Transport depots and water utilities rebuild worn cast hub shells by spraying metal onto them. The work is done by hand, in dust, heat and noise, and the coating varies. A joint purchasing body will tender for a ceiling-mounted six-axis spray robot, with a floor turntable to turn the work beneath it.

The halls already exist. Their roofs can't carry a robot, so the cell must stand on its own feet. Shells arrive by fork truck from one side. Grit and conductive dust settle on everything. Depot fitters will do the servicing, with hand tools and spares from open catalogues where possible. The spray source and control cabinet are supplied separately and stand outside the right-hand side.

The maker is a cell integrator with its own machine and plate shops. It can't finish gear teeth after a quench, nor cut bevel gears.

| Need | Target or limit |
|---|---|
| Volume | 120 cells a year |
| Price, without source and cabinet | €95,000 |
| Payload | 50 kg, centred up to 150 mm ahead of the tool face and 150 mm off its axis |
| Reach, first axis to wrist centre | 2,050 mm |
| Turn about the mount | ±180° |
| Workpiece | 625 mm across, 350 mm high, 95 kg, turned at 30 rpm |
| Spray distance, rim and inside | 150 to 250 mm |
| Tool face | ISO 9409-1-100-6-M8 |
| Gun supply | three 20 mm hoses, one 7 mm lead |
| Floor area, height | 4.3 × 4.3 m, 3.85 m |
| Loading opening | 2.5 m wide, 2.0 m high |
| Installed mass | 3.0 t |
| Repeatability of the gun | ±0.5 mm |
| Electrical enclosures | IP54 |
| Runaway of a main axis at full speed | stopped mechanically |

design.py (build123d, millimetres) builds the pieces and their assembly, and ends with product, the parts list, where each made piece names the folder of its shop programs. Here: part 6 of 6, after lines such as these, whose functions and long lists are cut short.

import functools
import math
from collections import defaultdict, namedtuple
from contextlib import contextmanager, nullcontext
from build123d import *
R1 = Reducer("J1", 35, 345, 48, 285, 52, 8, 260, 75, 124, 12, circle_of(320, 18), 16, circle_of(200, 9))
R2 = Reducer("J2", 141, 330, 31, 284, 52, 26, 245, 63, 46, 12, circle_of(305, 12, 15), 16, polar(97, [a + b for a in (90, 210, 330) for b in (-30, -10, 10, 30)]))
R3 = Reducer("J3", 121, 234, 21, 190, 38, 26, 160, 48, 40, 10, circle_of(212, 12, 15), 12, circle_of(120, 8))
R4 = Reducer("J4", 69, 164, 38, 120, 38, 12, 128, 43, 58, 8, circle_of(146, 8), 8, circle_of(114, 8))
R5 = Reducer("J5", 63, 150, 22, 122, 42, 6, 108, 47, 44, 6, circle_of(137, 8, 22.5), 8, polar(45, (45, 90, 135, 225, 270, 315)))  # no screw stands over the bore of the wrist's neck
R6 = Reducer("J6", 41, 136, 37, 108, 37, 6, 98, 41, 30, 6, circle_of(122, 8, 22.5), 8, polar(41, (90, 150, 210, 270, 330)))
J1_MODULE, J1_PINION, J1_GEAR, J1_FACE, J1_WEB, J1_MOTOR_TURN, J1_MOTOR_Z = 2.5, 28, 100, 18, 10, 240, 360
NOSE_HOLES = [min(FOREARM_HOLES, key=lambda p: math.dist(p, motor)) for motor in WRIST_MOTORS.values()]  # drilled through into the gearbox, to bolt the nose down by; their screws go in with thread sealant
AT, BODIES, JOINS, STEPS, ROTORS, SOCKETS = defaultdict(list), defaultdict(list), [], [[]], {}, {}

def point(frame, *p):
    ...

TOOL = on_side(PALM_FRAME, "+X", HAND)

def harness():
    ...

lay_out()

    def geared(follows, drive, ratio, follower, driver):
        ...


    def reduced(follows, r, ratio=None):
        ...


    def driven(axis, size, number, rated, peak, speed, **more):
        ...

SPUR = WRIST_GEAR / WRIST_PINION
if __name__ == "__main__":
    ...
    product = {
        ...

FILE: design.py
        # The wrist is coupled: the J5 and J6 rotors also turn with J4, and the cross shaft and all behind it with J5. A couple names only its own axis
        "couples": [
            reduced("centre gear", R1),
            geared("J1 rotor", "centre gear", -J1_GEAR / J1_PINION, "J1 pinion-1", "Centre gear-1"),
            reduced("J2 rotor", R2),
            reduced("J3 rotor", R3),
            reduced("J4 shaft", R4),
            geared("J4 rotor", "J4 shaft", SPUR, "J4 pinion-1", "J4 gear-1"),
            reduced("J5 input", R5, R5.ratio - 1),  # counted against the case, which turns with the hand
            geared("J5 shaft", "J5", R5.ratio, "J5 mitre gear-1", "J5 mitre gear-2"),
            geared("J5 rotor", "J5 shaft", SPUR, "J5 pinion-1", "J5 gear-1"),
            reduced("J6 input", R6),
            geared("lay shaft", "J6 input", -1, "J6 mitre gear-3", "J6 mitre gear-4"),
            geared("idler", "lay shaft", -1, "Idler gear-1", "Hand gear-2"),
            geared("cross shaft", "idler", -1, "Hand gear-1", "Idler gear-1"),
            geared("J6 shaft", "cross shaft", 1, "J6 mitre gear-1", "J6 mitre gear-2"),
            geared("J6 rotor", "J6 shaft", SPUR, "J6 pinion-1", "J6 gear-1"),
        ],
        "drives": [  # rated torques are the reducers' or, if less, the motors' (28, 13 and 4 N m) at 80 % efficiency
            driven("J1", "Large", 1, 1960, 4000, 175),
            driven("J2", "Large", 2, 3130, 6000, 175),
            driven("J3", "Medium", 1, 1225, 2500, 175),
            driven("J4", "Small", 1, 268, 670, 250),
            driven("J5", "Small", 2, 245, 400, 250, **{"with": "J4"}),  # its drive holds the peak to 400, to spare the wrist's cast fillets
            driven("J6", "Small", 3, 160, 400, 355, **{"with": "J5"}),
            {"joint": "table", "by": ["Turntable frame-1", "Turntable disc-1"], "rated": 250, "peak": 500, "speed": 180},
        ],
        "tools": [{"on": "Tool flange-1", "at": point(TOOL), "payload_kg": 50}],
        # The controller's cabinet (400 V three-phase, 12 kVA) and the spray source are left out. The cabinet holds the breaker and the fuses of every rail;
        # its stop button and the booth's door switches open the drives' contactor and drop the brakes.
        # Motors: 200 V three-phase from six servo amplifiers, 39 A (J1, J2), 15 A (J3) and 5 A (J4 to J6); first supply cable and the base's power inlet.
        # The windings give 0.72, 0.87 and 0.8 N m/A. At full axis speed (J1 3650, J2 4110, J3 3530, J4 3590 rpm) their back-EMF is 159, 179, 186 and 174 V.
        # For a second at a time they take 74, 30 and 13 A (J5 only 8 A, its drive's limit), which the 75 A and 30 A plugs and the wires bear. Rated power is the mean over a cycle; peak torque falls off toward full speed.
        # Brakes: 90 V DC from the brake outputs, 0.4 A each, on two cores of each motor's cable.
        # Encoders: 5 V, 0.1 A each, with RS-422 pairs to the amplifiers' encoder inputs; second supply cable and socket.
        # With the power off the fused 6 V battery feeds each board's controller and two magnetic latches, which go on counting turns while a shaft coasts or its brake is lifted.
        # J1 and J2 have their own torsion cables from the sockets (6 mm2 for power). Two grey trunks carry power (2.5 and 1 mm2) to the potted splitter on the elbow,
        # and the third the encoders of J3 to J6 and the 24 V, 1 A lines of the two tool sockets.
        # Earth: a core of each motor's cable goes to its socket's shell; base and portal have a screw and a wire of their own.
        # The gun takes 350 A at 32 V and its wires through two hoses, and air at 5 bar through the third; its inside is the maker's. The woven sleeves of the hoses and of the gun's lead, 1 thick, aren't drawn.
        # Turntable: 400 V three-phase, 2.6 A, from an inverter behind the same contactor; its own cable on the floor. It takes 3 s to reach speed, so that the bowl stays put.
        "cables": harness(),
        "order": STEPS[0],
        "show": [
            {"move": {"J1": 40, "J2": 35, "J3": -20, "J5": 30, "J6": 60, "table": 40}, "seconds": 1.2},
            {"move": {"J1": 10, "J2": 26, "J3": 30, "J4": 0, "J5": -4, "J6": 0, "table": 170}, "seconds": 1.2},  # the rim, from 150 mm
            {"move": {"J1": -22, "J2": 26, "J3": 30, "J4": 0, "J5": -4, "J6": 0, "table": 310}, "seconds": 0.8, "steady": True},
            {"move": {"J1": -37, "J2": 26, "J3": 48, "J4": -36, "J5": -17, "J6": 0, "table": 450}, "seconds": 0.8, "steady": True},  # the inside, with the gun leaning
            {"move": {"J1": 25, "J2": 26, "J3": 48, "J4": 36, "J5": -17, "J6": 0, "table": 680}, "seconds": 1.3, "steady": True},
            {"move": {"J1": 0, "J2": 0, "J3": 0, "J4": 0, "J5": 0, "J6": 0, "table": 810}, "seconds": 1.2},
        ],
        "stands": False,
        "mounted": [name for name in BODIES["portal"] if name.startswith(("Anchor stud", "Foot plate", "Turntable frame"))],
        "spec": {"grams": 2640000},
    }
